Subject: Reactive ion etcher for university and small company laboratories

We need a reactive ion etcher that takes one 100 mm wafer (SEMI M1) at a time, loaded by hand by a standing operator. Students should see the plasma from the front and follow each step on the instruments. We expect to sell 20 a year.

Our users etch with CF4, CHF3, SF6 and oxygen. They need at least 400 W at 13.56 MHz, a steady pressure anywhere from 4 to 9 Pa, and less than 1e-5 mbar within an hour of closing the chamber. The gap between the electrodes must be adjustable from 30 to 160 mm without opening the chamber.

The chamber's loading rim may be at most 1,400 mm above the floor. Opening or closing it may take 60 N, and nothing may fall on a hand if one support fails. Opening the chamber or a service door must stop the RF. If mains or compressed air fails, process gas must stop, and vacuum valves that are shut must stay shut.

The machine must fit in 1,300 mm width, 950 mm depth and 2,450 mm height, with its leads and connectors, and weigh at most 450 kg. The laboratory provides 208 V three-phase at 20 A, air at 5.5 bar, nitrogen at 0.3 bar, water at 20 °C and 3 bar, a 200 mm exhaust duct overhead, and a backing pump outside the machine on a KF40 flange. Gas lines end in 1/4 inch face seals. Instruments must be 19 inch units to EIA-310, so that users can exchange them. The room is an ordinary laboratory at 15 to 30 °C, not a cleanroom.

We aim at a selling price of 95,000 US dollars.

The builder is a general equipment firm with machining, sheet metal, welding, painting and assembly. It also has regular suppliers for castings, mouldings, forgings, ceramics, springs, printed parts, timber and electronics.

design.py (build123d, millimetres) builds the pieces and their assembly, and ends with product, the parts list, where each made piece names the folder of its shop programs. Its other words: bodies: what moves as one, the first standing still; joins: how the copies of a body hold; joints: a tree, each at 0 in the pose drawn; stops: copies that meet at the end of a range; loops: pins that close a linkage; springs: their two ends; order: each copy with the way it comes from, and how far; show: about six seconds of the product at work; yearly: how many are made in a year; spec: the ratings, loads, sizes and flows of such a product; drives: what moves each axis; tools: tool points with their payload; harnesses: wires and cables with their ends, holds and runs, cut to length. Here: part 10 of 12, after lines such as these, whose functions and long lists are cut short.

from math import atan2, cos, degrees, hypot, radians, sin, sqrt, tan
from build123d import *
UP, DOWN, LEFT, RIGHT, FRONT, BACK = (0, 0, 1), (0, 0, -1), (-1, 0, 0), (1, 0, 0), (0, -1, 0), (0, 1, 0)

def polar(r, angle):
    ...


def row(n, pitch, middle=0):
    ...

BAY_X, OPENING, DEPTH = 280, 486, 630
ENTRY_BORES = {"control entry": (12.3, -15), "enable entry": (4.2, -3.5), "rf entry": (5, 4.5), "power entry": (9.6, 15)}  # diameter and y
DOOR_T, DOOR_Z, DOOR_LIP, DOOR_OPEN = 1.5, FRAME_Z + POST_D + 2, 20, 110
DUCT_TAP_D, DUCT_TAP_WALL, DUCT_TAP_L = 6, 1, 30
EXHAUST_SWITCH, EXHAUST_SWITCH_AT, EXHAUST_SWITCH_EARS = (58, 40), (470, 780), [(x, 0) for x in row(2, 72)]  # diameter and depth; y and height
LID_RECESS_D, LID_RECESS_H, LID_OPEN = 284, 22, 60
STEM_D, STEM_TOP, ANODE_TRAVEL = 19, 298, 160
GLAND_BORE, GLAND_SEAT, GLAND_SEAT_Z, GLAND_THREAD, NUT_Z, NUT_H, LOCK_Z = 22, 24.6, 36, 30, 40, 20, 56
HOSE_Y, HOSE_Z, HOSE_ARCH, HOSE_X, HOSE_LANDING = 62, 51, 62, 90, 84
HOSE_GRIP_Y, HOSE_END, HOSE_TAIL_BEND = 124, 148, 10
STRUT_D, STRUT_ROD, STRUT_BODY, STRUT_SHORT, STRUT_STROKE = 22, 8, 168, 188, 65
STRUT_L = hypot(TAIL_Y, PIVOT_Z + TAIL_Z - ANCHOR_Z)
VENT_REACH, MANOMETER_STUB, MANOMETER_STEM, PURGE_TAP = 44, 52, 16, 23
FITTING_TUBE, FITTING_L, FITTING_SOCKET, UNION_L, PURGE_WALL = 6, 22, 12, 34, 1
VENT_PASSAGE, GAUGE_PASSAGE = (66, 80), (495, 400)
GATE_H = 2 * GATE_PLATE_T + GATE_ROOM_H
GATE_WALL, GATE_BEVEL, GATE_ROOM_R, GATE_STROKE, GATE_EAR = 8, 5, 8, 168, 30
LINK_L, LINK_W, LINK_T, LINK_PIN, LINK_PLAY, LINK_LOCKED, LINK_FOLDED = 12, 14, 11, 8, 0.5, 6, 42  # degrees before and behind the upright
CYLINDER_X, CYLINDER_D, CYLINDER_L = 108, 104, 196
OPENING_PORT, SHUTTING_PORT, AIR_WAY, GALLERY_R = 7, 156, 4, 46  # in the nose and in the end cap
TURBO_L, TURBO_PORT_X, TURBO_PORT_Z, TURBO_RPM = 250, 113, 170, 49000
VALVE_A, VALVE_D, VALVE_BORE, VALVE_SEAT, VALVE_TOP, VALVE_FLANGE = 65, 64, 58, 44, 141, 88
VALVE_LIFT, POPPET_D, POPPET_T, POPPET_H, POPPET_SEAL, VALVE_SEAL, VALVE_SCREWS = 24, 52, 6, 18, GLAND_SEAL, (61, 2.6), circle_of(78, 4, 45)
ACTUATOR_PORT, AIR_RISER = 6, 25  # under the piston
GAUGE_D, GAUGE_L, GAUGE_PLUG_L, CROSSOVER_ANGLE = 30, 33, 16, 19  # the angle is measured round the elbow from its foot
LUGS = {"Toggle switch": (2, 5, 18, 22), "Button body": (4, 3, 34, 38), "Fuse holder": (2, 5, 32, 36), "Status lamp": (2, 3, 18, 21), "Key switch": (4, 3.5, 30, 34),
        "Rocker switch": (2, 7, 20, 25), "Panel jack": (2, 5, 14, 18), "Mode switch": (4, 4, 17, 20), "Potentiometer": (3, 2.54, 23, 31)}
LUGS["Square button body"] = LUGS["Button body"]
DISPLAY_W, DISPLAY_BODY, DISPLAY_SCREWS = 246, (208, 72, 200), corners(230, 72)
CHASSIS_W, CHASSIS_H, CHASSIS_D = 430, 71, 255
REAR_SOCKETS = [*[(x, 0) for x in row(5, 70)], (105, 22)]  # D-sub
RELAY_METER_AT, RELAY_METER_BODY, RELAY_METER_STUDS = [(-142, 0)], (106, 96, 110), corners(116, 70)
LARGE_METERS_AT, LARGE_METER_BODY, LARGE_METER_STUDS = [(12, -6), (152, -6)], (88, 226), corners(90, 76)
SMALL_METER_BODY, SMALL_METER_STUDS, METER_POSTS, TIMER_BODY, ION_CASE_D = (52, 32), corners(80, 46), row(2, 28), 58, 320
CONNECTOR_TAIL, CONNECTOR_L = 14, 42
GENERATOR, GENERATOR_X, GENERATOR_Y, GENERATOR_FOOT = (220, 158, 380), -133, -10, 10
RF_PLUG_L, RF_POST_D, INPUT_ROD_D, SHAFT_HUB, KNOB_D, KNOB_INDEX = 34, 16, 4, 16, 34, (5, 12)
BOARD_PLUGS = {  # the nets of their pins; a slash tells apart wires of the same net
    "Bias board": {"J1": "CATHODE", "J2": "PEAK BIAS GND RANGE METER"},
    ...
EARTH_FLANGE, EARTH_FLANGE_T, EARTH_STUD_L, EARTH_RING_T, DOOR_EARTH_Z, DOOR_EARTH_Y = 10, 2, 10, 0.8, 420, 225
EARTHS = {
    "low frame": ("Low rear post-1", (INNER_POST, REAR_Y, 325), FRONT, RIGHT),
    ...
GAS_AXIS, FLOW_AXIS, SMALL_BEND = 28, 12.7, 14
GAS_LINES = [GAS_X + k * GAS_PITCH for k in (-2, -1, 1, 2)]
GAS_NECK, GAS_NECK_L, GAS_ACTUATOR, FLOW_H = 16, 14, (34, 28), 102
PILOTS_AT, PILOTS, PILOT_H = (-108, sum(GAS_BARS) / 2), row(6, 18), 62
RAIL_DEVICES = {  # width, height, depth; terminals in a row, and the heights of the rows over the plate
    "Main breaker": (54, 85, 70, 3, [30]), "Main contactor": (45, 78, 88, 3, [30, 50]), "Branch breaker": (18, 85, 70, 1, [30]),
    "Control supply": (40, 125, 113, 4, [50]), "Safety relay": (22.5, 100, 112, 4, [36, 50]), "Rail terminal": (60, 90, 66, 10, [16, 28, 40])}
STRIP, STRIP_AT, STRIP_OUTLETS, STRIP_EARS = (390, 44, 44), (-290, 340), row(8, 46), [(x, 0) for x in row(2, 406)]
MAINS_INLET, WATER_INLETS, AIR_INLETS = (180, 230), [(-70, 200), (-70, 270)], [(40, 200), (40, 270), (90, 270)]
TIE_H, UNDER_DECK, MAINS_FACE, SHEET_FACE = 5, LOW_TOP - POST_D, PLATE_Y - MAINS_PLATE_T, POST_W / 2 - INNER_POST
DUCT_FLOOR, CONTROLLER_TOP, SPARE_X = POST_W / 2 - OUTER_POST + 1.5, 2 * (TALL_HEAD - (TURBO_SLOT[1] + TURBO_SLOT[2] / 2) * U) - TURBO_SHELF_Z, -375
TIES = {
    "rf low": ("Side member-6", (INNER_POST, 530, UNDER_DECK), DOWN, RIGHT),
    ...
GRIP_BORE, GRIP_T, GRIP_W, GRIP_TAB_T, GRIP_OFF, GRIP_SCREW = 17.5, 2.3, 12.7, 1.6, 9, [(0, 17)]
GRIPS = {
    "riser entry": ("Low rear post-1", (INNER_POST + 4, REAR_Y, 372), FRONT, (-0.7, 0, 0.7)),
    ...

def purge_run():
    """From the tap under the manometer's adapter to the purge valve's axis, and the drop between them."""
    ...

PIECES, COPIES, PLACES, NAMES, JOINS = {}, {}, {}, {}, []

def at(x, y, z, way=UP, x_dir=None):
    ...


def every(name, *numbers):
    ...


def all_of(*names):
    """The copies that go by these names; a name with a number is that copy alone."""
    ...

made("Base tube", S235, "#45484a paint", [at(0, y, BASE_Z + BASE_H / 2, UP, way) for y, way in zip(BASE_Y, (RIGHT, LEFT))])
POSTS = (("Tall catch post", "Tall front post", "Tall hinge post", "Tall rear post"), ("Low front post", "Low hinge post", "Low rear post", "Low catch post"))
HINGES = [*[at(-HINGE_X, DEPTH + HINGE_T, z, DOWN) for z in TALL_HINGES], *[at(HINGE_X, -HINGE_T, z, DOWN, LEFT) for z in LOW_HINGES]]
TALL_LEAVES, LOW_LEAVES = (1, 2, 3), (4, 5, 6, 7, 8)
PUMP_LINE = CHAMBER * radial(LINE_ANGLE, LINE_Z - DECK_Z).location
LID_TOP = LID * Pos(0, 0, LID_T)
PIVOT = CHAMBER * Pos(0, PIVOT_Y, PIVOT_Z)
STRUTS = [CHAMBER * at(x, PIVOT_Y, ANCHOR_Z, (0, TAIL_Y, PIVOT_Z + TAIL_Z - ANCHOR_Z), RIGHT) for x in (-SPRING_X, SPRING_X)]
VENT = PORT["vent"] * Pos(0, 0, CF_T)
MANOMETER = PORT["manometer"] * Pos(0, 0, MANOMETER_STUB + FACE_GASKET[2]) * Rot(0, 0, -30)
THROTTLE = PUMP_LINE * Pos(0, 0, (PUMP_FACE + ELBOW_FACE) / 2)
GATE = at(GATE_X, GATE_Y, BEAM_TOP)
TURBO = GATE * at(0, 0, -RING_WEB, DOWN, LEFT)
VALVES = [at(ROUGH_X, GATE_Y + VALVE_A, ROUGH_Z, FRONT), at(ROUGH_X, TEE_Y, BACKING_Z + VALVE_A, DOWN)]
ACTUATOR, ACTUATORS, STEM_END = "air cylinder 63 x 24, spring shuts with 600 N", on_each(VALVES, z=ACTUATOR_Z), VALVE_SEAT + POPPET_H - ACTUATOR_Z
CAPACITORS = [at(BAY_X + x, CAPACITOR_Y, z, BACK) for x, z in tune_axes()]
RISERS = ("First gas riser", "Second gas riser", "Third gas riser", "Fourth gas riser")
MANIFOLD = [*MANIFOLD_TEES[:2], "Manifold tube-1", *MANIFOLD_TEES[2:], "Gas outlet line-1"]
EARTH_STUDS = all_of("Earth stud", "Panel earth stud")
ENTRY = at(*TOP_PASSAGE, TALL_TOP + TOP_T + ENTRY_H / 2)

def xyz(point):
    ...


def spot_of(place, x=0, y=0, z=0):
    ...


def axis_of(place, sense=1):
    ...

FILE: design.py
def unit(name):
    """The pieces that are bought as one with this piece."""
    return [other for other, piece in PIECES.items() if piece.get("bought") == PIECES[name]["bought"]]


def first(*names):
    return [{"put": all_of(*names)}]


def put(way, travel, *names):
    return [{"put": all_of(*names), "from": list(way), "travel": travel}]


def in_turn(way, travel, *names):
    return [step for name in names for step in put(way, travel, name)]


def by_path(path, *names):
    return [{"put": all_of(*names), "path": [list(move) for move in path]}]


def axial(travel, *names):
    """Piece after piece, each copy along its own z, or against it if the travel is negative."""
    steps = []
    for name in names:
        ways = {}
        for copy in all_of(*([name] if isinstance(name, str) else name)):
            piece, number = copy.rsplit("-", 1)
            ways.setdefault(tuple(axis_of(COPIES[piece][int(number) - 1], travel / abs(travel))), []).append(copy)
        for way, members in ways.items():
            steps += put(way, abs(travel), *members)
    return steps


def singly(travel, *names):
    return axial(travel, *all_of(*names))


def group(name, *runs):
    return [{"group": name, "steps": [step for run in runs for step in run]}]


def bay_frame(b, *fittings):
    left_front, right_front, left_rear, right_rear = POSTS[b]
    return [first(left_front), put(BACK, 60, *every("Side member", 4 * b + 1, 4 * b + 2)), put(BACK, 60, left_rear),
            put(RIGHT, 60, *every("Cross member", *range(4 * b + 1, 4 * b + 5)), *every("Plate bar", 2 * b + 1, 2 * b + 2)), put(RIGHT, 60, right_front, right_rear),
            put(RIGHT, 60, *every("Side member", 4 * b + 3, 4 * b + 4)), put(FRONT, 60, ("Tall rail", "Low rail")[b]), axial(20, *earths_on(*POSTS[b])), *fittings]


def angle_valve(k):
    def one(*names):
        return [f"{name}-{k}" for name in names]

    return [*group(f"poppet {k}", first(*one("Valve bonnet")), axial(20, *one("Stem bellows")), axial(-40, *one("Poppet", "Poppet seal"))),
            *group(f"valve insert {k}", first(*one(*unit("Valve actuator case"))), put(axis_of(VALVES[k - 1], -1), 100, f"@poppet {k}")),
            *group(f"angle valve {k}", first(*one("Angle valve body")), axial(-60, *one("Angle valve port")), axial(20, *one("Actuator seal")),
                   put(axis_of(VALVES[k - 1]), 140, f"@valve insert {k}"), axial(160, every("Actuator screw", *range(4 * k - 3, 4 * k + 1))))]


def tuning_unit(k, capacitor, *mount):
    return group(f"tuning unit {k}", first(*unit(capacitor)), put(FRONT, 30, f"Tuning shaft-{k}"), axial(40, f"Shaft screw-{k}"), in_turn(FRONT, 140, *mount))


def on_hosts(members, table, names):
    return [copy for copy, (host, *_) in zip(members, table.values()) if all_of(host)[0] in all_of(*names)]


def mounts_on(*names):
    return on_hosts(every("Tie mount"), TIES, names)


def grips_on(*names):
    return on_hosts(every("Cord grip"), GRIPS, names) + on_hosts(every("Grip screw"), GRIPS, names)


def earths_on(*names):
    return on_hosts(EARTH_STUDS, EARTHS, names) + on_hosts(every("Earth nut"), EARTHS, names)


def ring(way, travel, k, name="Centring", *outer):
    """The O-ring is rolled on first."""
    label = f"{name.lower()} ring {k}"
    return [*group(label, first(f"{name} ring-{k}"), axial(20, f"{name} seal-{k}", *outer)), *put(way, travel, f"@{label}")]


def clamp(k):
    """The halves swing in from both sides, and the bolt into their lugs."""
    plane = Plane(PLACES["Clamp bolt"][k - 1])
    return [*put(xyz(plane.y_dir), 32, f"Clamp half-{2 * k - 1}"), *put(xyz(-plane.y_dir), 32, f"Clamp half-{2 * k}"), *put(xyz(plane.x_dir), 15, f"Clamp bolt-{k}")]


ALONG_LINE = axis_of(PUMP_LINE)
FRAMES = [
    *first("Base tube-1"), *in_turn(BACK, 60, "Base tie", "Base tube-2"), *in_turn(DOWN, 70, "Foot lock nut", "Levelling foot"), *axial(20, "Base plug"),
    *group("tall frame", *bay_frame(0, put(BACK, 700, *every("Shelf angle", 1, 2)), put(LEFT, 100, "Beam cleat", "Ledger-1"), put(RIGHT, 100, "Ledger-2"), put(UP, 60, "Gate bearer")),
           put(RIGHT, 60, "Inner beam"), put(LEFT, 60, "Outer beam", "Upper beam"), axial(100, "Beam screw"), axial(50, "Cleat screw")),
    *group("low frame", *bay_frame(1, put(BACK, 700, *every("Shelf angle", 3, 4, 5, 6)))),
    *in_turn(UP, 100, "@tall frame", "@low frame"), *axial(60, "Frame bolt"),
    *in_turn(FRONT, 40, "Header trim", "Tall bezel", "Low bezel", "Lower centre strip", "Upper centre strip"), *axial(70, "Trim screw", "Header screw"), *singly(25, "Door catch", "Catch screw"),
    *singly(20, *mounts_on("Base tube", "Base tie", "Low bezel", "Side member", "Shelf angle", *POSTS[0], *POSTS[1], "Outer beam", "Inner beam", "Ledger", "Gate bearer")), *axial(30, *grips_on("Low rear post")),
]
GATE_VALVE = [
    *group("disc", first("Gate disc"), axial(30, "Gate pin", "Ear pad"), put(FRONT, 30, "Gate spring"), put(UP, 20, "Gate seal"),
           put(LEFT, 20, *every("Gate link", 1, 3)), put(RIGHT, 20, *every("Gate link", 2, 4))),
    *group("bonnet", first("Gate bonnet"), put(FRONT, 40, "Rod seal"), put(FRONT, 240, *unit("Gate cylinder case")), put(BACK, 240, "Bonnet seal")),
    *group("gate", first("Gate carriage"), axial(20, "Glide pad"), put(UP, 40, "@disc"), axial(60, "Carriage pin"), put(FRONT, 40, "@bonnet"), put(UP, 40, "Rod pin")),
    *group("gate valve", first("Gate bottom plate"), in_turn(UP, 40, "Gate wall", "Gate seat plate", "Gate flange"), in_turn(FRONT, 40, "Gate mouth", "Bonnet dowel"), put(FRONT, 440, "@gate"),
           singly(40, "Bonnet screw"), put(FRONT, 240, *unit("Gate pilot body")), put(FRONT, 240, "Gate pilot screw"), axial(20, "Gate top screw", mounts_on("Gate seat plate"))),
    *put(UP, 20, "Gate shim"), *by_path([(0, 0, 60), (0, 750, 0)], "@gate valve"), *singly(40, "Gate foot washer", "Gate foot bolt"),
    *group("pump", first(*unit("Turbopump case")), in_turn(UP, 20, "Large centring ring-3", "Large centring seal-3", "Outer ring-3")),
    *by_path([(0, 0, -110), (0, 400, 0)], "@pump"), *singly(40, *every("Pump bolt", 1, 2, 3, 6, 7, 8)), *by_path([(0, 0, -40), (42, 0, 0), (0, 0, -100)], *every("Pump bolt", 4, 5)),
    *by_path([(0, 0, 100), (-560, 0, 0)], *unit("Setpoint meter case")), *axial(45, "Setpoint meter screw"),
]
MATCH = [
    *group("mains", first("Mains plate"), in_turn(FRONT, 130, "Top hat rail", "Rail screw"), axial(20, mounts_on("Mains plate")), put(FRONT, 30, *RAIL_DEVICES)),
    *by_path([(0, -10, 0), (0, 0, 700)], "@mains"), *axial(20, "Mains plate screw"),
    *group("coil", first("Coil strap"), in_turn(BACK, 40, "Match coil", "Input strap", "Input rod")),
    *group("pillars", first("Clamp plate"), put(FRONT, 20, "Ceramic pillar"), axial(20, "Pillar screw")),
    *tuning_unit(1, "Air capacitor frame", "Earthed mount", "Capacitor bolt"), *tuning_unit(2, "Capacitor body", "@coil", "@pillars", "Clamp washer", "Clamp screw"),
    *group("match", first("Match front"), axial(30, "Padder post", "Padder post screw", "Padding capacitor"), in_turn(BACK, 120, "@tuning unit 1", "@tuning unit 2"), axial(40, "Mount screw", "Pillar foot screw"),
           in_turn(BACK, 40, "Output strap", "Strap bolt", "Padder screw"), axial(30, "Bias grommet", "Bias standoff", "Bias standoff screw", "Bias board", "Bias board screw"),
           put(LEFT, 450, "Match shell"), put(DOWN, 40, "Match floor"), in_turn(BACK, 40, "RF jack nut", "Match back", "RF jack", "Bulkhead union"),
           axial(20, mounts_on("Match shell", "Match floor", "Match front", "Match back"), "Bulkhead nut", "Match screw", "RF collar", "RF collar screw", "RF contact")),
    *by_path([(0, 80, 0), (0, 0, 400)], "@match"),
]
CHAMBER_STEPS = [
    *group("cathode", first("Cathode"), put(UP, 20, "Cathode cap"), in_turn(DOWN, 30, "Cathode stem", "Water tube"), put(DOWN, 170, "Cathode seal")),
    *group("purge tap", first("Manometer adapter"), put(DOWN, 20, "Purge tube")),
    *group("chamber", first("Chamber shell"), put(DOWN, 30, "Chamber floor"), put(UP, 30, "Chamber top ring"), axial(-50, "Side port", "Manometer port"), axial(60, "Window port", "Pump port"),
           axial(-30, "Line flange-1"), put(BACK, 60, "Hinge block", "Spring lug"), axial(20, "Sensor pad"), put(RIGHT, 300, "Spring bar-2"), axial(20, *earths_on("Hinge block", "Spring lug")),
           in_turn(UP, 380, "Insulator seal", "Cathode insulator", "@cathode", "Dark space shield", "Shield screw"), in_turn(DOWN, 150, "Stem insulator", "Cathode nut", "RF tube", "RF tube screw"),
           axial(40, "Window seal", "Window glass", "Window pad", "Window ring", "Copper gasket", "Port blank", "Vent adapter", "Vent seal", unit("Pirani head"), unit("Ion gauge bulb")),
           put(axis_of(MANOMETER), 40, "@purge tap"),
           axial(26, every("Port bolt")[:30]), singly(26, *every("Port bolt")[30:]), put(axis_of(VENT), 40, *unit("Vent valve body")), put(axis_of(MANOMETER), 40, *unit("Manometer head"))),
    *group("deck", first("Deck"), axial(20, mounts_on("Deck")), put(UP, 200, "@chamber"), axial(40, "Chamber washer", "Chamber bolt")),
    *by_path([(0, 0, 150), (700, 0, 0)], "@deck"), *singly(60, "Deck bolt"), *axial(20, "Shelf washer", "Match foot screw"),
    *by_path([(0, 0, -90), (330, 0, 0)], "Water union"), *put(RIGHT, 330, "RF post"), *axial(50, "RF post bolt"),
    *by_path([(10, 0, 0), (0, 600, 0)], "Match cover"), *axial(100, "Match cover screw"),
    *group("purge valve", first(*unit("Purge valve foot")), axial(20, "Purge fitting")),
    *by_path([xyz(purge_run()[0].normalized() * 14), (160, 0, 0)], "@purge valve"), *axial(30, "Purge valve screw"), *put(RIGHT, 80, "Purge plug"),
]
PUMP_LINES = [
    *group("throttle drive", first("Motor stool"), put(UP, 40, *unit("Throttle motor case")), axial(60, "Motor screw"), put(DOWN, 50, "Throttle coupling")),
    *group("throttle", first("Throttle body"), by_path([(0, 0, 40), xyz(Vector(ALONG_LINE) * 60)], "Throttle bush-1"),
           in_turn(UP, 220, "Throttle bush-2", "Throttle spindle", "Spindle seal", "Throttle gland"),
           put(ALONG_LINE, 120, "Throttle vane"), axial(20, "Vane washer", "Vane screw"), in_turn(UP, 120, "@throttle drive", "Stool screw"), axial(40, "Coupling screw")),
    *group("elbow", first("Pump elbow"), put(axis_of(PUMP_LINE, -1), 30, "Line flange-2"), in_turn(DOWN, 30, "Elbow flange", "Elbow seal"),
           put(LEFT, 100, "Bypass pipe"), in_turn(DOWN, 40, "Bypass riser", "Weld flange-1"), axial(20, "Gauge boss-1")),
    *group("backing line", first("Backing pipe"), axial(-30, "Reducing flange-1", "Backing bellows", "Reducing flange-2")),
    *angle_valve(1), *angle_valve(2),
    *group("roughing line", first("Roughing pipe"), axial(-30, "Weld flange-2", "Weld flange-4"), in_turn(DOWN, 30, "Tee leg", "Weld flange-3"), axial(20, "Gauge boss-2"), put(UP, 20, "Male gland-3"),
           ring(DOWN, 20, 3), put(DOWN, 20, "@angle valve 2"), clamp(3)),
    *ring(ALONG_LINE, 60, 1, "Large centring", "Outer ring-1"), *by_path([xyz(Vector(ALONG_LINE) * 200), (0, 0, 600)], "@throttle"),
    *ring(ALONG_LINE, 60, 2, "Large centring", "Outer ring-2"), *by_path([xyz(Vector(ALONG_LINE) * 60), (0, -15, 0), (-600, 0, 0)], "@elbow"),
    *[step for side, bolts in ((1, (1, 2, 7, 8)), (-1, (3, 4, 5, 6)))
      for step in by_path([xyz(Vector(ALONG_LINE) * -92), xyz(Plane(PUMP_LINE).x_dir * 55 * side), (0, 0, 270), (600, 0, 0)], *every("Line bolt", *bolts))],
    *singly(20, "Line nut"), *singly(45, "Elbow washer", "Elbow bolt"),
    *ring(DOWN, 20, 1), *put(DOWN, 15, "@angle valve 1"), *clamp(1), *ring(LEFT, 20, 5), *put(LEFT, 250, "@backing line"), *clamp(5),
    *ring(BACK, 20, 2), *ring(BACK, 20, 4), *put(BACK, 200, "@roughing line"), *clamp(2), *clamp(4), *axial(100, "Pipe clip", "Pipe clip screw"),
    *axial(20, unit("Thermocouple gauge")), *put(UP, 30, "Dump valve"),
]
LID_STEPS = [
    *group("anode", first("Anode"), put(UP, 20, "Anode stem")),
    *group("handle", first("Handle bar"), put(UP, 20, "Lid handle")),
    *group("gland", first("Gland"), in_turn(DOWN, 40, "Stem guide", "Gland seal")),
    *group("gland bush", first("Gland bush"), put(UP, 20, "Stem contact")),
    *group("lid", first("Lid"), put(RIGHT, 40, "Lid flag"),
           in_turn(UP, 80, *earths_on("Lid"), "@handle", "Gap scale", *mounts_on("Lid"), "Lid plug", "Vacuum switch", "@gland", "Gland screw", "Stem seal", "@gland bush", "Gland nut"),
           axial(40, "Lid plug nut", "Hose fitting"), put(BACK, 30, "Corrugated hose"), put(BACK, 40, grips_on("Lid")[0]), put(UP, 20, grips_on("Lid")[1]),
           in_turn(DOWN, 40, "Shower plate", "Shower screw"), put(DOWN, 320, "@anode"),
           in_turn(UP, 300, "Stem collar", "Hinge arm", "Arm screw"), axial(12, "Collar screw", "Stem lock screw"), axial(-20, "Hinge bush"), put(RIGHT, 240, "Spring bar-1")),
    *in_turn(UP, 240, "Cathode cover", "Wafer", "Lid seal", "@lid"), *put(RIGHT, 100, "Hinge pin"), *in_turn(DOWN, 70, "Hinge plunger", "Hinge spring", "Plunger screw"),
    *axial(20, "Rise screw", "Lid sensor", "Sensor screw"),
    *put(LEFT, 30, "Gas spring tube-1", "Gas spring rod-1"), *put(RIGHT, 30, "Gas spring tube-2", "Gas spring rod-2"), *axial(10, "Circlip"),
]
SERVICES = [
    *group("gas feed", first("Gas feed line"), put(UP, 20, "Gas gland-9", "Feed union")), *axial(30, "Feed clip", "Feed clip screw"), *by_path([(0, 0, 10), (760, 0, 0)], "@gas feed"),
    *axial(30, *grips_on("Tall rear post")),
    *group("gas manifold", first(MANIFOLD[0]), in_turn(RIGHT, 20, *MANIFOLD[1:]), put(UP, 20, *every("Gas gland", 5, 6, 7, 8)), in_turn(DOWN, 20, "Gas dump line", "Male gland-1", "Male gland-2")),
    *group("gas panel", first("Gas plate"), put(FRONT, 30, "Gas valve"), put(BACK, 20, "Gas valve actuator"), put(UP, 200, "Flow controller block"),
           put(DOWN, 40, "@gas manifold"), axial(20, *mounts_on("Gas plate"), "Flow controller screw")),
    *axial(20, "Plate standoff", "Pilot valve block", "Pilot block screw"),
    *by_path([(0, 0, 15), (0, -20, 0), (0, 0, 600)], "@gas panel"), *axial(20, "Gas plate screw"), *put(BACK, 60, "Wiring duct"), *singly(38, "Duct screw", *mounts_on("Wiring duct")),
    *[step for k, name in enumerate(RISERS, 1)
      for step in group(f"riser {k}", first(name), put(DOWN, 20, f"Gas gland-{k}"), put(BACK, 20, f"Gas bulkhead-{k}")) + by_path([(0, 0, 13.5), (0, -170, 0), (-450, 0, 0)], f"@riser {k}")],
    *group("spare line", first("Gas spare line"), put(BACK, 20, "Gas bulkhead-5")), *by_path([(0, -170, 0), (-450, 0, 0)], "@spare line"),
    *in_turn(BACK, 60, "Gas inlet plate", "Gas bulkhead nut", "Gas cap"), *axial(40, "Riser clamp", "Riser clamp screw"),
    *group("service plate", first("Service plate"), axial(40, "Service bulkhead", "Mains gland", "Service nut", "Mains gland nut", "Water manifold"), axial(20, "Water fitting", "Flow switch")),
    *put(BACK, 140, "@service plate"), *axial(50, "Service screw"),
    *group("side sheet", first("Side sheet"), axial(20, mounts_on("Side sheet"))), *by_path([(8, 0, 0), (0, 0, 600)], "@side sheet"), *axial(20, "Side sheet screw"),
    *group("top", first("Tall top"), axial(20, "Socket strip", "Strip screw", *mounts_on("Tall top"))), *put(UP, 100, "@top"), *singly(55, "Top bolt"),
]
RACK = [
    *group("power panel", first("Power panel"), axial(20, mounts_on("Power panel")), put(BACK, 30, *every("Toggle switch", 1, 2)), put(FRONT, 30, *every("Toggle nut", 1, 2)),
           put(FRONT, 50, *[f"{name}-{k}" for name in ("Button body", "Red button lens", *unit("Square button body"), "Fuse holder") for k in (1, 2)]),
           put(BACK, 50, *every("Large panel nut", 1, 2, 8, 9), *every("Small panel nut", 1, 2))),
    *group("display", first("Display panel"), put(FRONT, 220, *unit("Pressure display")), axial(30, "Display screw")),
    *group("meter panel", first("Meter panel"), put(FRONT, 260, *unit("Relay meter bezel"), *unit("Large meter case")), put(BACK, 260, *every("Meter nut", *range(1, 13)))),
    *group("board bracket", first("Board bracket"), axial(20, "Board standoff", "Standoff screw")),
    *group("relay chassis", first("Relay chassis"), put(FRONT, 100, "Chassis rail"), axial(20, "Chassis side screw")),
    *group("valve controller", first("Valve panel"), in_turn(BACK, 150, "Panel joiner", "@relay chassis"), in_turn(FRONT, 30, "Chassis screw", "Turbo switch panel", "Joiner screw"),
           put(BACK, 150, "Toggle switch-3", "Mode switch"), put(FRONT, 50, "Toggle nut-3", "Mode knob", "Status lamp", "Key switch", "Rocker switch"),
           put(BACK, 150, "Lamp nut", *every("Round connector", 1, 2)), by_path([(0, 40, 0), (20, 0, 0), (0, 0, -60)], "Large panel nut-12"), put(FRONT, 20, *every("Large panel nut", 13, 14)),
           axial(-30, "Loom grommet"), axial(20, mounts_on("Relay chassis", "Turbo switch panel")), put(UP, 80, "@board bracket"), axial(80, "Bracket screw", "Valve board", "Valve board screw"), put(UP, 90, *unit("Control relay")), axial(90, "Relay screw")),
    *group("RF panel", first("RF panel"), axial(20, mounts_on("RF panel")), put(BACK, 30, *every("Toggle switch", 4, 5)),
           put(FRONT, 80, *every("Toggle nut", 4, 5), *every("Button body", 3, 4), *every("White button lens", 1, 2), *unit("Timer case"), "Small meter case-1", "Small meter dial-1"),
           put(BACK, 80, *every("Large panel nut", 3, 4), *every("Meter nut", *range(13, 17), *range(25, 29)))),
    *group("tuning panel", first("Tuning panel"), put(FRONT, 80, "Panel jack", *unit("Counter case")), put(BACK, 80, *every("Small panel nut", 3, 4, 5), *every("Meter nut", *range(29, 33)))),
    *group("meter guard", first("Meter guard"), axial(20, mounts_on("Meter guard"), "Round connector-3", "Large panel nut-15")),
    *group("generator panel", first("Generator panel"), axial(20, *earths_on("Generator panel")), put(BACK, 30, "Generator breaker", "Potentiometer-1"),
           put(FRONT, 70, "Breaker screw", "Power dial", *every("Button body", 5, 6, 7), *every("White button lens", 3, 4, 5), *every("Small meter case", 2, 3), *every("Small meter dial", 2, 3)),
           put(BACK, 70, *every("Large panel nut", 5, 6, 7), *every("Meter nut", *range(17, 25)), "Guard standoff"), put(BACK, 20, "@meter guard"), axial(40, "Guard screw")),
    *group("setpoint unit", first("Setpoint panel"), put(BACK, 50, "Setpoint chassis"), axial(20, mounts_on("Setpoint chassis")), put(BACK, 30, *every("Potentiometer")[1:]),
           put(FRONT, 60, "Turns dial", "Small knob", "Hole plug", "Setpoint handle", *every("Square button body", 3, 4), *every("Square button lens", 3, 4)),
           put(BACK, 50, "Handle screw", *every("Large panel nut", 10, 11)), by_path([(0, 30, 0), (0, 0, 140)], "Setpoint board")),
    *in_turn(FRONT, 400, "@power panel", "@display", "Small blank panel", "Name plate", "@meter panel", "@valve controller", "Blank panel", "Large blank panel", "@RF panel", "@tuning panel", "@generator panel", "@setpoint unit"),
    *[step for name in ("Throttle controller case", "Flow readout case", "Turbo controller case", "Ion controller case") for step in put(FRONT, 440, *unit(name))],
    *axial(20, *mounts_on("Turbo controller case")), *axial(120, ("Rack screw", "Spare screw"), "Input knob", "Instruction sheet"), *axial(20, "Knob screw"),
    *put(FRONT, 100, *unit("Multimeter holster")), *axial(20, "Multimeter adapter"),
]
COVERS = [
    *put(UP, 40, *unit("Generator case"), "Log binder"), *axial(300, "RF plug"), *put(RIGHT, 40, "Cable gland half-1"), *put(LEFT, 40, "Cable gland half-2"), *axial(30, "Entry screw"),
    *put(UP, 900, "Hood side"), *put(BACK, 80, "Hood back"), *axial(20, "Hood foot screw", "Hood seam screw", *earths_on("Hood back"), *mounts_on("Hood back"), "Exhaust switch", "Exhaust switch screw", "Hood grommet"),
    *group("canopy", first("Canopy rim"), axial(100, "Canopy side", "Canopy end", "Canopy top", "Duct collar", "Duct tap")),
    *put(UP, 60, "@canopy"), *axial(15, "Hood gusset", "Canopy screw", "Pane clip", "Pane clip screw", "Hood pane", "Pane washer"), *axial(20, "Pane screw", "Pane nut"),
    *[step for k, (door, leaves, way) in enumerate((("Tall door", TALL_LEAVES, LEFT), ("Low door", LOW_LEAVES, RIGHT)), 1) for step in (
        *group(door.lower(), first(door), put(way, 40, *every("Hinge frame leaf", *leaves), *every("Hinge door leaf", *leaves), f"Door pull-{k}"), axial(20, *earths_on(door))),
        *put(way, 80, f"@{door.lower()}"))],
    *axial(20, "Hinge screw"), *axial(60, "Tall rear cover", "Low rear cover", "Cover screw"),
]

# ---------------------------------------------------------------- Motion

BODIES = {
    "frame": all_of("Base tube"),
    "lid": all_of("Lid", "Handle bar", "Lid handle", "Gap scale", "Gland", "Gland seal", "Gland screw", "Stem seal", "Gland bush", "Gland nut", "Shower plate", "Shower screw",
                  "Stem lock screw", "Lid plug", "Lid plug nut", "Vacuum switch", "Hose fitting", "Hinge arm", "Arm screw", "Hinge bush", "Spring bar-1", *every("Circlip", 1, 2),
                  "Stem guide", "Stem contact", "Lid flag", "Corrugated hose", *grips_on("Lid"), *earths_on("Lid"), *mounts_on("Lid")),
    **{f"strut {part} {k}": [f"Gas spring {part}-{k}"] for k in (1, 2) for part in ("tube", "rod")},
    "anode": all_of("Anode", "Anode stem", "Stem collar", "Collar screw"),
    "gate carriage": all_of("Gate carriage", "Glide pad", "Carriage pin", "Rod pin", "Gate cylinder rod"),
    **{f"gate link {k}": [link] for k, link in enumerate(every("Gate link"), 1)},
    "gate disc": all_of("Gate disc", "Gate seal", "Gate pin", "Ear pad"),
    "throttle vane": all_of("Throttle spindle", "Throttle vane", "Vane washer", "Vane screw", "Throttle coupling", "Coupling screw", "Throttle motor shaft"),
    "roughing poppet": all_of("Poppet-1", "Poppet seal-1", "Valve actuator rod-1"),
    "foreline poppet": all_of("Poppet-2", "Poppet seal-2", "Valve actuator rod-2"),
    "rotor": all_of("Turbopump rotor"),
    "input knob": all_of("Input knob", "Knob screw-1", "Tuning shaft-1", "Shaft screw-1", "Air capacitor rotor"),
    "load crank": all_of("Counter crank", "Knob screw-2", "Tuning shaft-2", "Shaft screw-2", "Capacitor screw"),
    "left door": all_of("Tall door", *every("Hinge door leaf", *TALL_LEAVES), "Door pull-1", *earths_on("Tall door")),
    "right door": all_of("Low door", *every("Hinge door leaf", *LOW_LEAVES), "Door pull-2", *earths_on("Low door")),
}


def joint(name, kind, on, moves, point, axis, span=None, **more):
    return {"name": name, "type": kind, "on": on, "moves": moves, "at": xyz(point), "axis": list(axis), **({"range": list(span)} if span else {}), **more}


def stop(name, value, a, b):
    return {"joint": name, "at": value, "between": all_of(a, b)}


JOINTS = [
    joint("lid", "hinge", "frame", "lid", PIVOT.position, LEFT, (0, LID_OPEN)),  # once vented the pin rides PIN_RISE higher
    *[joint(f"strut foot {k}", "hinge", "frame", f"strut tube {k}", place.position, LEFT) for k, place in enumerate(STRUTS, 1)],
    *[joint(f"strut {k}", "slide", f"strut tube {k}", f"strut rod {k}", spot_of(place, z=STRUT_BODY), axis_of(place), (STRUT_SHORT - STRUT_L, STRUT_SHORT + STRUT_STROKE - STRUT_L))
      for k, place in enumerate(STRUTS, 1)],
    joint("anode", "slide", "lid", "anode", spot_of(LID_TOP, z=GLAND_SEAT_Z), UP, (-ANODE_TRAVEL, 0), holds_by=["Stem lock screw-1", "Anode stem-1"]),
    joint("gate", "slide", "frame", "gate carriage", spot_of(GATE, z=GATE_H / 2), FRONT, (0, GATE_STROKE)),
    joint("gate lift", "hinge", "gate carriage", "gate link 1", spot_of(PLACES["Gate link"][0], z=LINK_T / 2), LEFT, (0, LINK_LOCKED + LINK_FOLDED),
          after={"gate": LINK_L}),  # the springs fold the links as the carriage backs off; shutting, the ears on the end wall raise them
    joint("gate disc", "hinge", "gate link 1", "gate disc", spot_of(PLACES["Gate link"][0], 0, LINK_L, LINK_T / 2), RIGHT),
    *[joint(f"gate link {k}", "hinge", "gate carriage", f"gate link {k}", spot_of(place, z=LINK_T / 2), LEFT) for k, place in enumerate(PLACES["Gate link"][1:], 2)],
    joint("throttle", "hinge", "frame", "throttle vane", THROTTLE.position, UP, (0, 90)),
    joint("roughing valve", "slide", "frame", "roughing poppet", ACTUATORS[0].position, axis_of(VALVES[0]), (0, VALVE_LIFT)),
    joint("foreline valve", "slide", "frame", "foreline poppet", ACTUATORS[1].position, axis_of(VALVES[1]), (0, VALVE_LIFT)),
    joint("turbo rotor", "hinge", "frame", "rotor", spot_of(TURBO, z=TURBO_PORT_Z), UP),
    joint("input tune", "hinge", "frame", "input knob", CAPACITORS[0].position, BACK, (-90, 90), holds_by=["Air capacitor frame-1", "Air capacitor rotor-1"]),
    joint("load tune", "hinge", "frame", "load crank", CAPACITORS[1].position, BACK, (-1800, 1800), holds_by=["Capacitor body-1", "Capacitor screw-1"]),
    joint("left door", "hinge", "frame", "left door", HINGES[1].position, DOWN, (0, DOOR_OPEN), holds_by="hand"),  # both doors swing free, and a magnet holds each shut
    joint("right door", "hinge", "frame", "right door", HINGES[5].position, DOWN, (0, DOOR_OPEN), holds_by="hand"),
]
LOOPS = [
    *[{"between": [f"gate link {k}", "gate disc"], "at": spot_of(place, 0, LINK_L, LINK_T / 2), "axis": list(RIGHT)} for k, place in enumerate(PLACES["Gate link"][1:], 2)],
    *[{"between": [f"strut rod {k}", "lid"], "at": spot_of(place, z=STRUT_L), "axis": list(RIGHT)} for k, place in enumerate(STRUTS, 1)],
]
STOPS = [
    stop("lid", 0, "Lid-1", "Chamber top ring-1"), stop("lid", LID_OPEN, "Hinge arm-1", "Hinge block-1"),
    stop("anode", 0, "Anode-1", "Shower plate-1"), stop("anode", -ANODE_TRAVEL, "Stem collar-1", "Gland nut-1"),
    *[stop("gate", end, "Gate cylinder rod-1", "Gate cylinder case-1") for end in (0, GATE_STROKE)],
    *[stop("gate lift", end, "Gate disc-1", "Gate carriage-1") for end in (0, LINK_LOCKED + LINK_FOLDED)],
    *[stop(name, end, f"Valve actuator rod-{k}", f"Valve actuator case-{k}") for k, name in enumerate(("roughing valve", "foreline valve"), 1) for end in (0, VALVE_LIFT)],
    stop("left door", 0, "Tall door-1", "Tall catch post-1"), stop("left door", DOOR_OPEN, "Hinge door leaf-2", "Hinge frame leaf-2"),
    stop("right door", 0, "Low door-1", "Low catch post-1"), stop("right door", DOOR_OPEN, "Hinge door leaf-6", "Hinge frame leaf-6"),
]
DRIVES = [
    {"joint": "gate", "by": ["Gate cylinder case-1", "Gate cylinder rod-1"], "rated": 2600, "peak": 2700, "speed": 85, "brake": False},
    {"joint": "throttle", "by": ["Throttle motor case-1", "Throttle motor shaft-1"], "rated": 0.3, "peak": 0.42, "speed": 45, "brake": False},
    {"joint": "roughing valve", "by": ["Valve actuator case-1", "Valve actuator rod-1"], "rated": 600, "peak": 600, "speed": 45, "brake": False},
    {"joint": "foreline valve", "by": ["Valve actuator case-2", "Valve actuator rod-2"], "rated": 600, "peak": 600, "speed": 45, "brake": False},
    {"joint": "turbo rotor", "by": ["Turbopump case-1", "Turbopump rotor-1"], "rated": 0.08, "peak": 0.12, "speed": 6 * TURBO_RPM, "brake": False},
]
SHOW = [
    {"move": {"lid": LID_OPEN}, "seconds": 1},  # load the wafer
    {"move": {"lid": 0, "left door": 100, "right door": 100}, "seconds": 1},
    {"move": {"anode": -130, "roughing valve": VALVE_LIFT}, "seconds": 1},  # set the gap, rough down
    {"move": {"roughing valve": 0, "foreline valve": VALVE_LIFT, "turbo rotor": 720}, "seconds": 0.5},
    {"move": {"gate": LINK_L, "gate lift": LINK_LOCKED + LINK_FOLDED, "turbo rotor": 1080}, "seconds": 0.3},  # the disc leaves its seat
    {"move": {"gate": GATE_STROKE, "turbo rotor": 2160}, "seconds": 1},  # high vacuum
    {"move": {"throttle": 70, "input tune": 60, "load tune": 1080, "turbo rotor": 4320}, "seconds": 1.5},  # hold the pressure, match the plasma
]

# ---------------------------------------------------------------- Cables and hoses


def place_of(copy):
    piece, number = all_of(copy)[0].rsplit("-", 1)
    return COPIES[piece][int(number) - 1]


def end(copy, by, point, out=UP, **more):
    """An end on a copy, in that piece's coordinates."""
    place = place_of(copy) * at(*point, out)
    return {"on": all_of(copy)[0], "by": by, "at": spot_of(place), "out": axis_of(place), "row": xyz(Plane(place).x_dir), **more}


def rear_socket(case, k, **more):
    return end(case, "D-sub 9", (*REAR_SOCKETS[k], -CHASSIS_D - 6), DOWN, **more)


def pilot_port(k):
    return end("Pilot valve block", "fitting", (-22, PILOTS[k], 13), LEFT)


def actuator_port(k):
    return end(f"Valve actuator case-{k}", "fitting", (0, -VALVE_FLANGE / 2 - 1, ACTUATOR_PORT), FRONT)


def gauge_plug(k):
    return end(f"Gauge plug-{k}", "push-pull 4", (0, 0, GAUGE_PLUG_L), on=f"Thermocouple gauge-{k}", drawn=f"Gauge plug-{k}")


def tie(name, d):
    _, point, way, along = TIES[name]
    return {"tie": f"Tie mount-{list(TIES).index(name) + 1}", "at": xyz(Vector(point) + Vector(way) * (TIE_H + d / 2 + 0.2)), "along": list(along)}


def hold(name, d):
    """A bore of the split gland, a cord grip, or a tie round a bundle d across."""
    if name in ENTRY_BORES:
        return {"by": "Cable gland half-1", "at": spot_of(ENTRY, y=ENTRY_BORES[name][1]), "along": list(UP)}
    if name in GRIPS:
        grip = f"Cord grip-{list(GRIPS).index(name) + 1}"
        return {"by": grip, "at": spot_of(place_of(grip), z=GRIP_BORE / 2 + GRIP_T), "along": list(GRIPS[name][3])}
    return tie(name, d)


def listed(way):
    return [list(item) if isinstance(item, tuple) else item for item in way]


def line(name, after, kind, start, *way):
    """One cable or hose: its first end, then free lengths, points and ties in turn, and its last end."""
    return {"name": name, "after": all_of(after)[-1], "ends": {"a": start, "b": way[-1]}, "holds": {item: hold(item, kind["d"]) for item in way if isinstance(item, str)},
            "runs": [["a", *listed(way[:-1]), "b"]], "cables": [{**kind, "from": "a", "to": "b"}]}


TEST_LEAD, RF_COAX = {"kind": "grey coax RG-58", "d": 5, "amps": 0.01}, {"kind": "coax RG-400", "d": 5, "amps": 3.2}
SENSOR_CABLE, SIGNAL_CABLE = {"kind": "black sensor cable", "d": 4, "amps": 0.05}, {"kind": "grey screened instrument cable", "d": 5, "amps": 0.3}
STEPPER_CABLE, PUMP_CABLE = {"kind": "grey screened motor cable", "d": 5, "amps": 1.5}, {"kind": "grey screened pump cable", "d": 9, "amps": 7}
AIR_HOSE, PILOT_HOSE = {"kind": "white PU hose 6x4", "d": 6}, {"kind": "black PU hose 4x2.5", "d": 4}
WATER_HOSE, GAS_HOSE = {"kind": "blue PU hose 6x4", "d": 6}, {"kind": "grey braided PTFE hose 8x5, tube ends of 6", "d": 8}
UNION_END = (0, 0, UNION_L - FITTING_SOCKET)
PIPED, RACKED, LAST = "Top bolt", "Rack screw", "Cable gland half-1"  # the steps after which they are laid

METER_LEADS = {  # tied together in front of the set-point unit
    "name": "Meter leads", "after": LAST,
    "ends": {**{f"meter {k}": end(f"Multimeter adapter-{k}", "BNC", (0, 0, 27), keyed="label") for k in (1, 2, 3)},
             **{f"jack {k}": end(f"Panel jack-{k}", "BNC", (0, 0, 13), keyed="label") for k in (1, 2, 3)}},
    "holds": {"under": {"at": [172, -84, 595], "along": [0.6, 0, 0.8]}, "over": {"at": [181, -84, 607], "along": [0.6, 0, 0.8]}},
    "runs": [listed(["meter 1", 650, (-380, -148, 652), (-335, -140, 610), (-284, -110, 562), (-226, -100, 530), (-133, -95, 530), (-38, -85, 525), (91, -80, 543), "under"]),
             listed(["meter 2", 615, (-292, -135, 640), (-254, -120, 590), (-197, -110, 555), (-95, -100, 512), (-23, -92, 470), (49, -88, 465), (120, -85, 515), "under"]),
             listed(["meter 3", 630, (-206, -135, 640), (-152, -120, 569), (-81, -110, 465), (-23, -100, 422), (35, -95, 412), (110, -92, 470), "under"]),
             {"via": ["under", 15, "over"], "cover": "white ties"},
             listed(["over", 180, (190, -88, 690), "jack 1"]), listed(["over", 195, (235, -88, 700), "jack 2"]), listed(["over", 230, (285, -88, 715), "jack 3"])],
    "cables": [{**TEST_LEAD, "from": f"meter {k}", "to": f"jack {k}"} for k in (1, 2, 3)]}
SPARE_COIL = [(SPARE_X + x, 138 + y, CONTROLLER_TOP + 12 + k) for k in range(9) for x, y in [polar(80, 45 * k)]]  # of the pump's cable, on its controller

UNIT_CABLES = [
    line("RF feed", LAST, RF_COAX, end("RF plug-1", "BNC", (0, 0, RF_PLUG_L), on="Generator case-1", drawn="RF plug-1", amps=10), 205, (-135, 490, 1680), (-85, 522, 1675), "rf entry", 285, (-50, 525, 1500),
         "rf high", 455, (-40, 532, 1100), (-45, 530, 1000), "rf low", 500, (200, 520, 915), (400, 470, 865), end("RF plug-2", "BNC", (0, 0, RF_PLUG_L), on="RF jack-1", drawn="RF plug-2", amps=10)),
    line("Throttle motor cable", RACKED, STEPPER_CABLE, rear_socket("Throttle controller case", 4), 235, (-135, 340, 1350), (-100, 365, 1410), (-55, 365, 1410), end("Throttle motor case", "lead", (0, 0, 58))),
    line("Turbopump cable", RACKED, PUMP_CABLE, end("Turbopump case", "M23 12", (-103, 0, 247)), 545, (-135, 405, 445), (-175, 335, 440), (-215, 300, 560), (-262, 262, 668), "spare rear",
         320, (-445, 207, 668), (-473, 138, 668), (-445, 69, 668), "spare front", 1060, *SPARE_COIL, (-320, 260, 690), (-370, 370, 660), (-398, 385, 610),
         end("Turbo controller case", "M23 12", (-120, 0, -CHASSIS_D), DOWN)),
    *[line(f"Flow controller cable {k + 1}", RACKED, SIGNAL_CABLE, rear_socket("Flow readout case", k), length, ((x + REAR_SOCKETS[k][0] - BAY_X) / 2, 350, 1320),
           end(f"Flow controller block-{k + 1}", "D-sub 9", (0, 0, GAS_AXIS - FLOW_AXIS + FLOW_H), row=list(UP))) for k, (x, length) in enumerate(zip(GAS_LINES, (220, 225, 220, 225)))],
    line("Pressure signal", RACKED, SIGNAL_CABLE, rear_socket("Throttle controller case", 0), 255, (-430, 335, 1380), (-385, 290, 1455), end("Pressure display", "D-sub 9", (-70, 0, -DISPLAY_BODY[2]), DOWN)),
    line("Manometer cable", RACKED, SIGNAL_CABLE, end("Manometer plug", "D-sub 9", (-28, 0, 14), LEFT, on="Manometer head-1", drawn="Manometer plug-1"), 345, (560, 110, 1180), (550, 180, 1070), "manometer deck", 375, (512, 370, 1058),
         (500, 402, 1020), (440, 460, 970), "manometer under", 315, "manometer low", 425, (-45, 500, 1000), (-35, 505, 1120), "manometer high", 450, (-40, 440, 1450), (-170, 320, 1465),
         end("Pressure display", "D-sub 9", (70, 0, -DISPLAY_BODY[2]), DOWN)),
    line("Pirani cable", RACKED, SENSOR_CABLE, end("Pirani head", "lead", (0, -21, 30), FRONT), 380, (512, 290, 1050), (492, 365, 1055), (485, 395, 1020), (440, 412, 985), "pirani under", 315, "pirani", 455,
         (-60, 385, 965), (-160, 290, 1000), (-255, 290, 1100), end("Large meter case-1", "M8 4", (0, 22, -LARGE_METER_BODY[1]), DOWN)),
    line("Ion gauge cable", RACKED, SIGNAL_CABLE, end("Ion gauge bulb", "lead", (0, 0, -41), DOWN), 470, (480, 430, 1085), (490, 412, 1020), (465, 380, 900), "ion gauge", 415, (440, 400, 420),
         end("Ion controller case", "D-sub 9", (140, 0, -ION_CASE_D), DOWN)),
    line("Crossover gauge cable", RACKED, SENSOR_CABLE, gauge_plug(1), 300, (-185, 590, 1010), (-260, 585, 920), "crossover gauge", 535, (-380, 470, 915), (-385, 330, 990), (-400, 240, 1130),
         end("Relay meter box", "M8 4", (20, 25, -RELAY_METER_BODY[2]), DOWN)),
    line("Roughing gauge cable", RACKED, SENSOR_CABLE, gauge_plug(2), 490, (-415, 615, 755), (-340, 612, 800), (-240, 595, 905), (-150, 565, 915), "roughing gauge", 420, (-72, 440, 930), (-90, 330, 1020), (-120, 305, 1110),
         end("Large meter case-2", "M8 4", (0, 22, -LARGE_METER_BODY[1]), DOWN)),
    line("Foreline gauge cable", PIPED, SENSOR_CABLE, gauge_plug(3), 360, (-225, 612, 700), (-200, 610, 840), "foreline gauge", 400, (-55, 430, 950), (-40, 270, 1005),
         end("Setpoint meter case", "lead", (0, 46, -18), BACK)),
]
ANGLE_VALVE_AIR = {  # two hoses, tied behind the gas plate and led down the duct
    "name": "Angle valve air", "after": every(PIPED)[-1],
    "ends": {"roughing pilot": pilot_port(4), "foreline pilot": pilot_port(5), "roughing valve": actuator_port(1), "foreline valve": actuator_port(2)},
    "holds": {**{name: tie(name, 8) for name in ("pilots middle", "pilots left", "duct top", "duct foot")},
              **{name: tie(name, 4) for name in ("roughing air", "foreline air", "foreline air low")}},
    "runs": [*[[f"{name} pilot", 160, "pilots middle"] for name in ("roughing", "foreline")],
             ["pilots middle", 148, "pilots left", 275, [-500, 568, 1425], [-510, 572, 1350], "duct top"], {"via": ["duct top", 370, "duct foot"], "in": "Wiring duct-1"},
             ["duct foot", 185, [-507, 590, 865], [-512, 550, 828], "roughing air", 210, [-495, 425, 818], [-462, 375, 782], "roughing valve"],
             ["duct foot", 135, "foreline air", 145, "foreline air low", 305, [-500, 616, 560], [-450, 622, 522], [-375, 612, 535], "foreline valve"]],
    "cables": [{**PILOT_HOSE, "from": f"{name} pilot", "to": f"{name} valve"} for name in ("roughing", "foreline")]}

HOSES = [
    line("Lid gas hose", "Gas feed line", GAS_HOSE, end("Corrugated hose", "fitting", (HOSE_X, HOSE_END, GRIP_T + GRIP_BORE / 2), BACK), 262, (375, 495, 1292), (383, 555, 1220), end("Feed union", "fitting", UNION_END)),
    line("Vent nitrogen", PIPED, AIR_HOSE, end("Service bulkhead-4", "fitting", (0, 0, -18), DOWN), 740, (315, 550, 275), (240, 440, 320), (112, 410, 520), (104, 366, 665), "nitrogen low", 280, (75, 355, 860), (56, 320, 920),
         "nitrogen", 260, (52, 130, 945), (58, 85, 985), (*VENT_PASSAGE, 1025), end("Vent valve body", "fitting", (0, -26, VENT_REACH + 34), FRONT)),

    line("Purge nitrogen", PIPED, AIR_HOSE, end("Service bulkhead-5", "fitting", (0, 0, -18), DOWN), 685, (385, 520, 280), (425, 440, 400), (445, 385, 640), "purge nitrogen", 495, (480, 390, 980), (503, 390, 1025),
         (515, 340, 1050), (480, 250, 1048), end("Purge valve barrel", "fitting", (0, 12, 20), BACK)),
    line("Air supply", PIPED, AIR_HOSE, end("Service bulkhead-3", "fitting", (0, 0, -18), DOWN), 460, (300, 530, 185), (120, 435, 155), "air low", 1040, (-250, 350, 160), (-440, 290, 300), (-455, 290, 640),
         (-458, 230, 700), (-474, 200, 730), "air beam", 250, (-485, 100, 795), (-435, 80, 832), end("Gate pilot body", "fitting", (-62, 6, 24), LEFT)),
    line("Pilot air", PIPED, AIR_HOSE, end("Gate pilot body", "fitting", (-54, -0.5, 24), FRONT), 445, (-375, 85, 790), (-380, 170, 715), (-310, 295, 705), "pilot air", 460, (-90, 350, 700), (-72, 480, 670), (-66, 555, 700),
         "air high", 580, (-66, 546, 1050), (-90, 566, 1230), end("Pilot valve block", "fitting", (12, -78, 10), FRONT)),
    line("Gate opening air", PIPED, AIR_HOSE, end("Gate pilot body", "fitting", (-16, 13, 19), BACK), 175, (-285, 92, 882), (-225, 98, 860), end("Gate cylinder case", "fitting", (7 - CYLINDER_D / 2, 0, OPENING_PORT), LEFT)),
    line("Gate shutting air", PIPED, AIR_HOSE, end("Gate pilot body", "fitting", (26, 0, 26), RIGHT), 190, (-225, 45, 840), (-222, -15, 847), end("Gate cylinder case", "fitting", (-CYLINDER_D / 2, 0, SHUTTING_PORT), LEFT)),
    *[line(f"Gas valve air {4 - k}", PIPED, PILOT_HOSE, pilot_port(k), length, (GAS_LINES[3 - k] + 25, 571, PILOTS_AT[1] + PILOTS[k]),
           end(f"Gas valve actuator-{4 - k}", "fitting", (0, -GAS_ACTUATOR[0] / 2, 16), FRONT)) for k, length in enumerate((165, 235, 355, 420))],
    ANGLE_VALVE_AIR,
    line("Exhaust sensing hose", "Canopy screw", AIR_HOSE, end("Exhaust switch", "fitting", (0, EXHAUST_SWITCH[0] / 2 + 6, EXHAUST_SWITCH[1] / 2), BACK), 450, (25, 470, 1960), (120, 450, 2130),
         end("Duct tap", "fitting", (0, 0, DUCT_TAP_L))),
    line("Cathode water in", PIPED, WATER_HOSE, end("Water fitting-2", "fitting", (0, 0, FITTING_L)), 705, (140, 520, 205), (140, 430, 260), (135, 415, 600), (130, 400, 712), end("Bulkhead union-1", "fitting", (0, 0, 14))),
    line("Cathode water out", PIPED, WATER_HOSE, end("Flow switch-2", "fitting", (0, 0, 66)), 640, (100, 520, 280), (160, 410, 380), (172, 415, 600), (170, 400, 712), end("Bulkhead union-2", "fitting", (0, 0, 14))),
    line("Cathode feed", "RF post bolt", WATER_HOSE, end("Bulkhead union-1", "fitting", (0, 0, -18), DOWN), 282, (138, 270, 735), (200, 250, 770), (262, 260, 825), end("Water union-1", "fitting", UNION_END)),
    line("Cathode return", "RF post bolt", WATER_HOSE, end("Bulkhead union-2", "fitting", (0, 0, -18), DOWN), 260, (185, 283, 732), (250, 275, 755), (287, 267, 820), end("Water union-2", "fitting", UNION_END)),
    line("Pump water in", PIPED, WATER_HOSE, end("Water fitting-1", "fitting", (0, 0, FITTING_L)), 645, (70, 565, 205), (-70, 540, 270), (-135, 530, 530), end("Turbopump case", "fitting", (-92, 60, 218), BACK)),
    line("Pump water out", PIPED, WATER_HOSE, end("Flow switch-1", "fitting", (0, 0, 66)), 570, (55, 565, 278), (-55, 555, 340), (-112, 540, 570), end("Turbopump case", "fitting", (-112, 60, 168), BACK)),
]


# ---------------------------------------------------------------- Wiring
# Each end lists the nets of its pins in turn. Pins of one net are chained in the order of the ends; a slash tells apart wires of the same net.

NET_COLOURS = {"L1": "black", "L2": "red", "L3": "blue", "N": "white", "PE": "green-yellow", "+24V": "red", "0V": "black", "GND": "black"}
SIGNAL_COLOURS = ("white", "brown", "orange", "yellow", "blue", "violet", "grey", "pink", "green")
ABOVE, BELOW = 1, -1


def terminals(copy, by, points, out, nets, **more):
    middle = sum(map(Vector, points), Vector()) / len(points)
    return end(copy, by, tuple(middle), out, nets=nets, pins={str(k): spot_of(place_of(copy), *point) for k, point in enumerate(points, 1)}, **more)


def soldered(copy, nets):
    n, pitch, _, tip = LUGS[copy.rsplit("-", 1)[0]]
    return terminals(copy, "solder", [(x, 0, -tip) for x in row(n, pitch)], DOWN, nets)


def clamped(copy, side, ways, nets):
    """Terminals of a rail device: the letter counts the levels from the plate, the number the ways from the left."""
    w, h, _, n, levels = RAIL_DEVICES[copy.rsplit("-", 1)[0]]
    return terminals(copy, "ferrule", [(row(n, w / n)[int(way[1:]) - 1], side * h / 2, levels["abc".index(way[0])]) for way in ways.split()], (0, side, 0), nets)


def meter_studs(copy, side, nets):
    return terminals(copy, "ring M5", [(x, 0, -SMALL_METER_BODY[1]) for x in METER_POSTS], (0, side, 0), nets, row=list(BACK))


def earth(name, nets="PE"):
    k, (_, _, way, out) = list(EARTHS).index(name), EARTHS[name]
    return {**end(EARTH_STUDS[k], "ring M4", (0, 0, EARTH_FLANGE_T)), "out": list(out), "row": list(way), "nets": nets}


def board_plug(board, ref):
    return {"board": f"{board}-1", "ref": ref, "nets": BOARD_PLUGS[board][ref], "fitted_in_place": True}


def round_plug(k, nets):
    return end(f"Round connector-{k}", "solder", (0, 0, CONNECTOR_L), pitch=0.8, nets=nets)


def round_socket(k, nets):
    return end(f"Round connector-{k}", "solder", (0, 0, -CONNECTOR_TAIL), DOWN, pitch=0.8, nets=nets)


def generator_socket(by, x, y, nets, **more):
    return end("Generator case", by, (x, y, -GENERATOR[2]), DOWN, nets=nets, **more)


def exhaust_terminals(x, nets):
    return end("Exhaust switch", "screw", (x, -EXHAUST_SWITCH[0] / 2 - 6, EXHAUST_SWITCH[1] / 2), FRONT, nets=nets)


def in_line(by, point, out, mate, nets):
    return {"by": by, "at": list(point), "out": list(out), "mates": mate, "nets": nets}


def fork(point, along, **more):
    return {"at": list(point), "along": list(along), **more}


def thin_ties(*names):
    return {name: tie(name, 4.2) for name in names}


def loom(name, after, wire, d, nodes, *runs, sleeved=(), laced=(), cables=()):
    """A harness of this wire (size, amps), d across at its ties. Cables are (kind, end, end), and carry the nets that both their ends have."""
    size, amps = wire
    pins = {key: {net: str(k) for k, net in enumerate(node["nets"].split(), 1) if net != "-"} for key, node in nodes.items() if "nets" in node}
    nets = list(dict.fromkeys(net for known in pins.values() for net in known))

    def conductor(net, a, b, gauge=""):
        plain = net.split("/")[0]
        colour = NET_COLOURS.get(plain.split("_")[-1], SIGNAL_COLOURS[nets.index(net) % len(SIGNAL_COLOURS)])
        return [plain, a, b, f"{gauge} {colour}".strip(), *[amps] * (plain != "PE")]

    jacketed = [{a, b} for _, a, b in cables]
    chains = {net: [key for key in pins if net in pins[key]] for net in nets}
    stops = [item for run in (*runs, *sleeved, *laced) for item in run if isinstance(item, str)]
    return {"name": name, "after": all_of(after)[-1], "ends": {key: {word: value for word, value in nodes[key].items() if word != "nets"} for key in pins},
            "holds": {key: nodes.get(key) or hold(key, d) for key in stops if key not in pins},
            "runs": [listed(run) for run in runs] + [{"via": listed(run), "cover": cover} for cover, covered in (("sleeve", sleeved), ("white ties", laced)) for run in covered],
            "wires": [conductor(net, f"{a}.{pins[a][net]}", f"{b}.{pins[b][net]}", size) for net, chain in chains.items() for a, b in zip(chain, chain[1:]) if {a, b} not in jacketed],
            "cables": [{"kind": kind, "from": a, "to": b, "cores": [conductor(net, pins[a][net], pins[b][net]) for net in pins[a] if net in pins[b]]} for kind, a, b in cables]}


def cord(name, kind, amps, d, start, *way):
    return loom(name, RACKED, ("", amps), d, {"a": start, "b": {**way[-1], "nets": start["nets"]}}, ["a", *way[:-1], "b"], cables=[(kind, "a", "b")])


def bond(name, after, start, *way):
    return loom(name, after, ("4 mm2 flex", 0), 4.2, {"a": start, "b": way[-1]}, ["a", *way[:-1], "b"])


def outlet(k):
    return end("Socket strip", "C13", (STRIP_OUTLETS[k], 0, STRIP[2] - 1))


def mains_inlet(case, x, depth=CHASSIS_D):
    return end(case, "C13", (x, 0, -depth), DOWN)


MAINS_WIRE, CONTROL_WIRE, PANEL_WIRE, UNIT_CORD = ("AWG12 600 V", 10), ("AWG20", 2), ("AWG24", 0.3), {"kind": "grey 3x0.75 mains cord", "d": 5.7, "amps": 0.5}
LINE_BLOCK, CONTROL_BLOCK = every("Rail terminal")
SUPPLY_NETS, ISOLATED, SWITCHED, GENERATOR_PHASES = "IN_L1 IN_L2 IN_L3 N PE", "MAIN_L1 MAIN_L2 MAIN_L3", "ON_L1 ON_L2 ON_L3", "RF_L1 RF_L2 RF_L3"
POWER_PANEL_NETS, POWER_PANEL_PLUG = "SUPPLY CONTROL S11 S33 S34 RUN STOP 0V PROCESS", (-200, 120, 1525)
BRANCHES = "TURBO_L1 STRIP_L2 ION_L3"
GLAND_X, GLAND_Z = BAY_X + MAINS_INLET[0], MAINS_INLET[1]
MAINS_WIRING = [
    loom("Contactor links", "Rail terminal", MAINS_WIRE, 9,
         {"breaker": clamped("Main breaker-1", ABOVE, "a1 a2 a3", ISOLATED), "contactor": clamped("Main contactor-1", ABOVE, "a1 a2 a3", ISOLATED), "branch": clamped("Branch breaker-4", ABOVE, "a1", "MAIN_L1")},
         ["breaker", 79, "upper right", 89, "contactor"], ["upper right", 42, "upper middle", 68, "branch"]),
    loom("Branch links", "Rail terminal", MAINS_WIRE, 9,
         {**{f"branch {k}": clamped(f"Branch breaker-{k}", ABOVE, "a1", net) for k, net in enumerate(BRANCHES.split(), 1)}, "block": clamped(LINE_BLOCK, ABOVE, "c4 c8 c10", BRANCHES)},
         ["block", 75, "upper left", 65, "branch 1"], ["upper left", 66, "branch 2"], ["upper left", 80, "branch 3"]),
    loom("Lower mains links", "Rail terminal", MAINS_WIRE, 9,
         {"contactor": clamped("Main contactor-1", BELOW, "a1 a2 a3", SWITCHED),
          **{f"branch {k}": clamped(f"Branch breaker-{k}", BELOW, "a1", net) for k, net in enumerate([*SWITCHED.split(), "CONTROL_L1"], 1)},
          "block": clamped(LINE_BLOCK, BELOW, "c1 c2 c3 b1 a1", f"{SWITCHED} N PE"), "supply": clamped("Control supply-1", BELOW, "a1 a2 a3", "CONTROL_L1 N PE")},
         ["contactor", 70, "lower right", 90, "lower left", 155, "supply"], ["lower left", 80, "block"],
         ["lower left", 63, "branch 1"], ["lower right", 110, "branch 2"], ["lower right", 90, "branch 3"], ["lower right", 69, "branch 4"]),
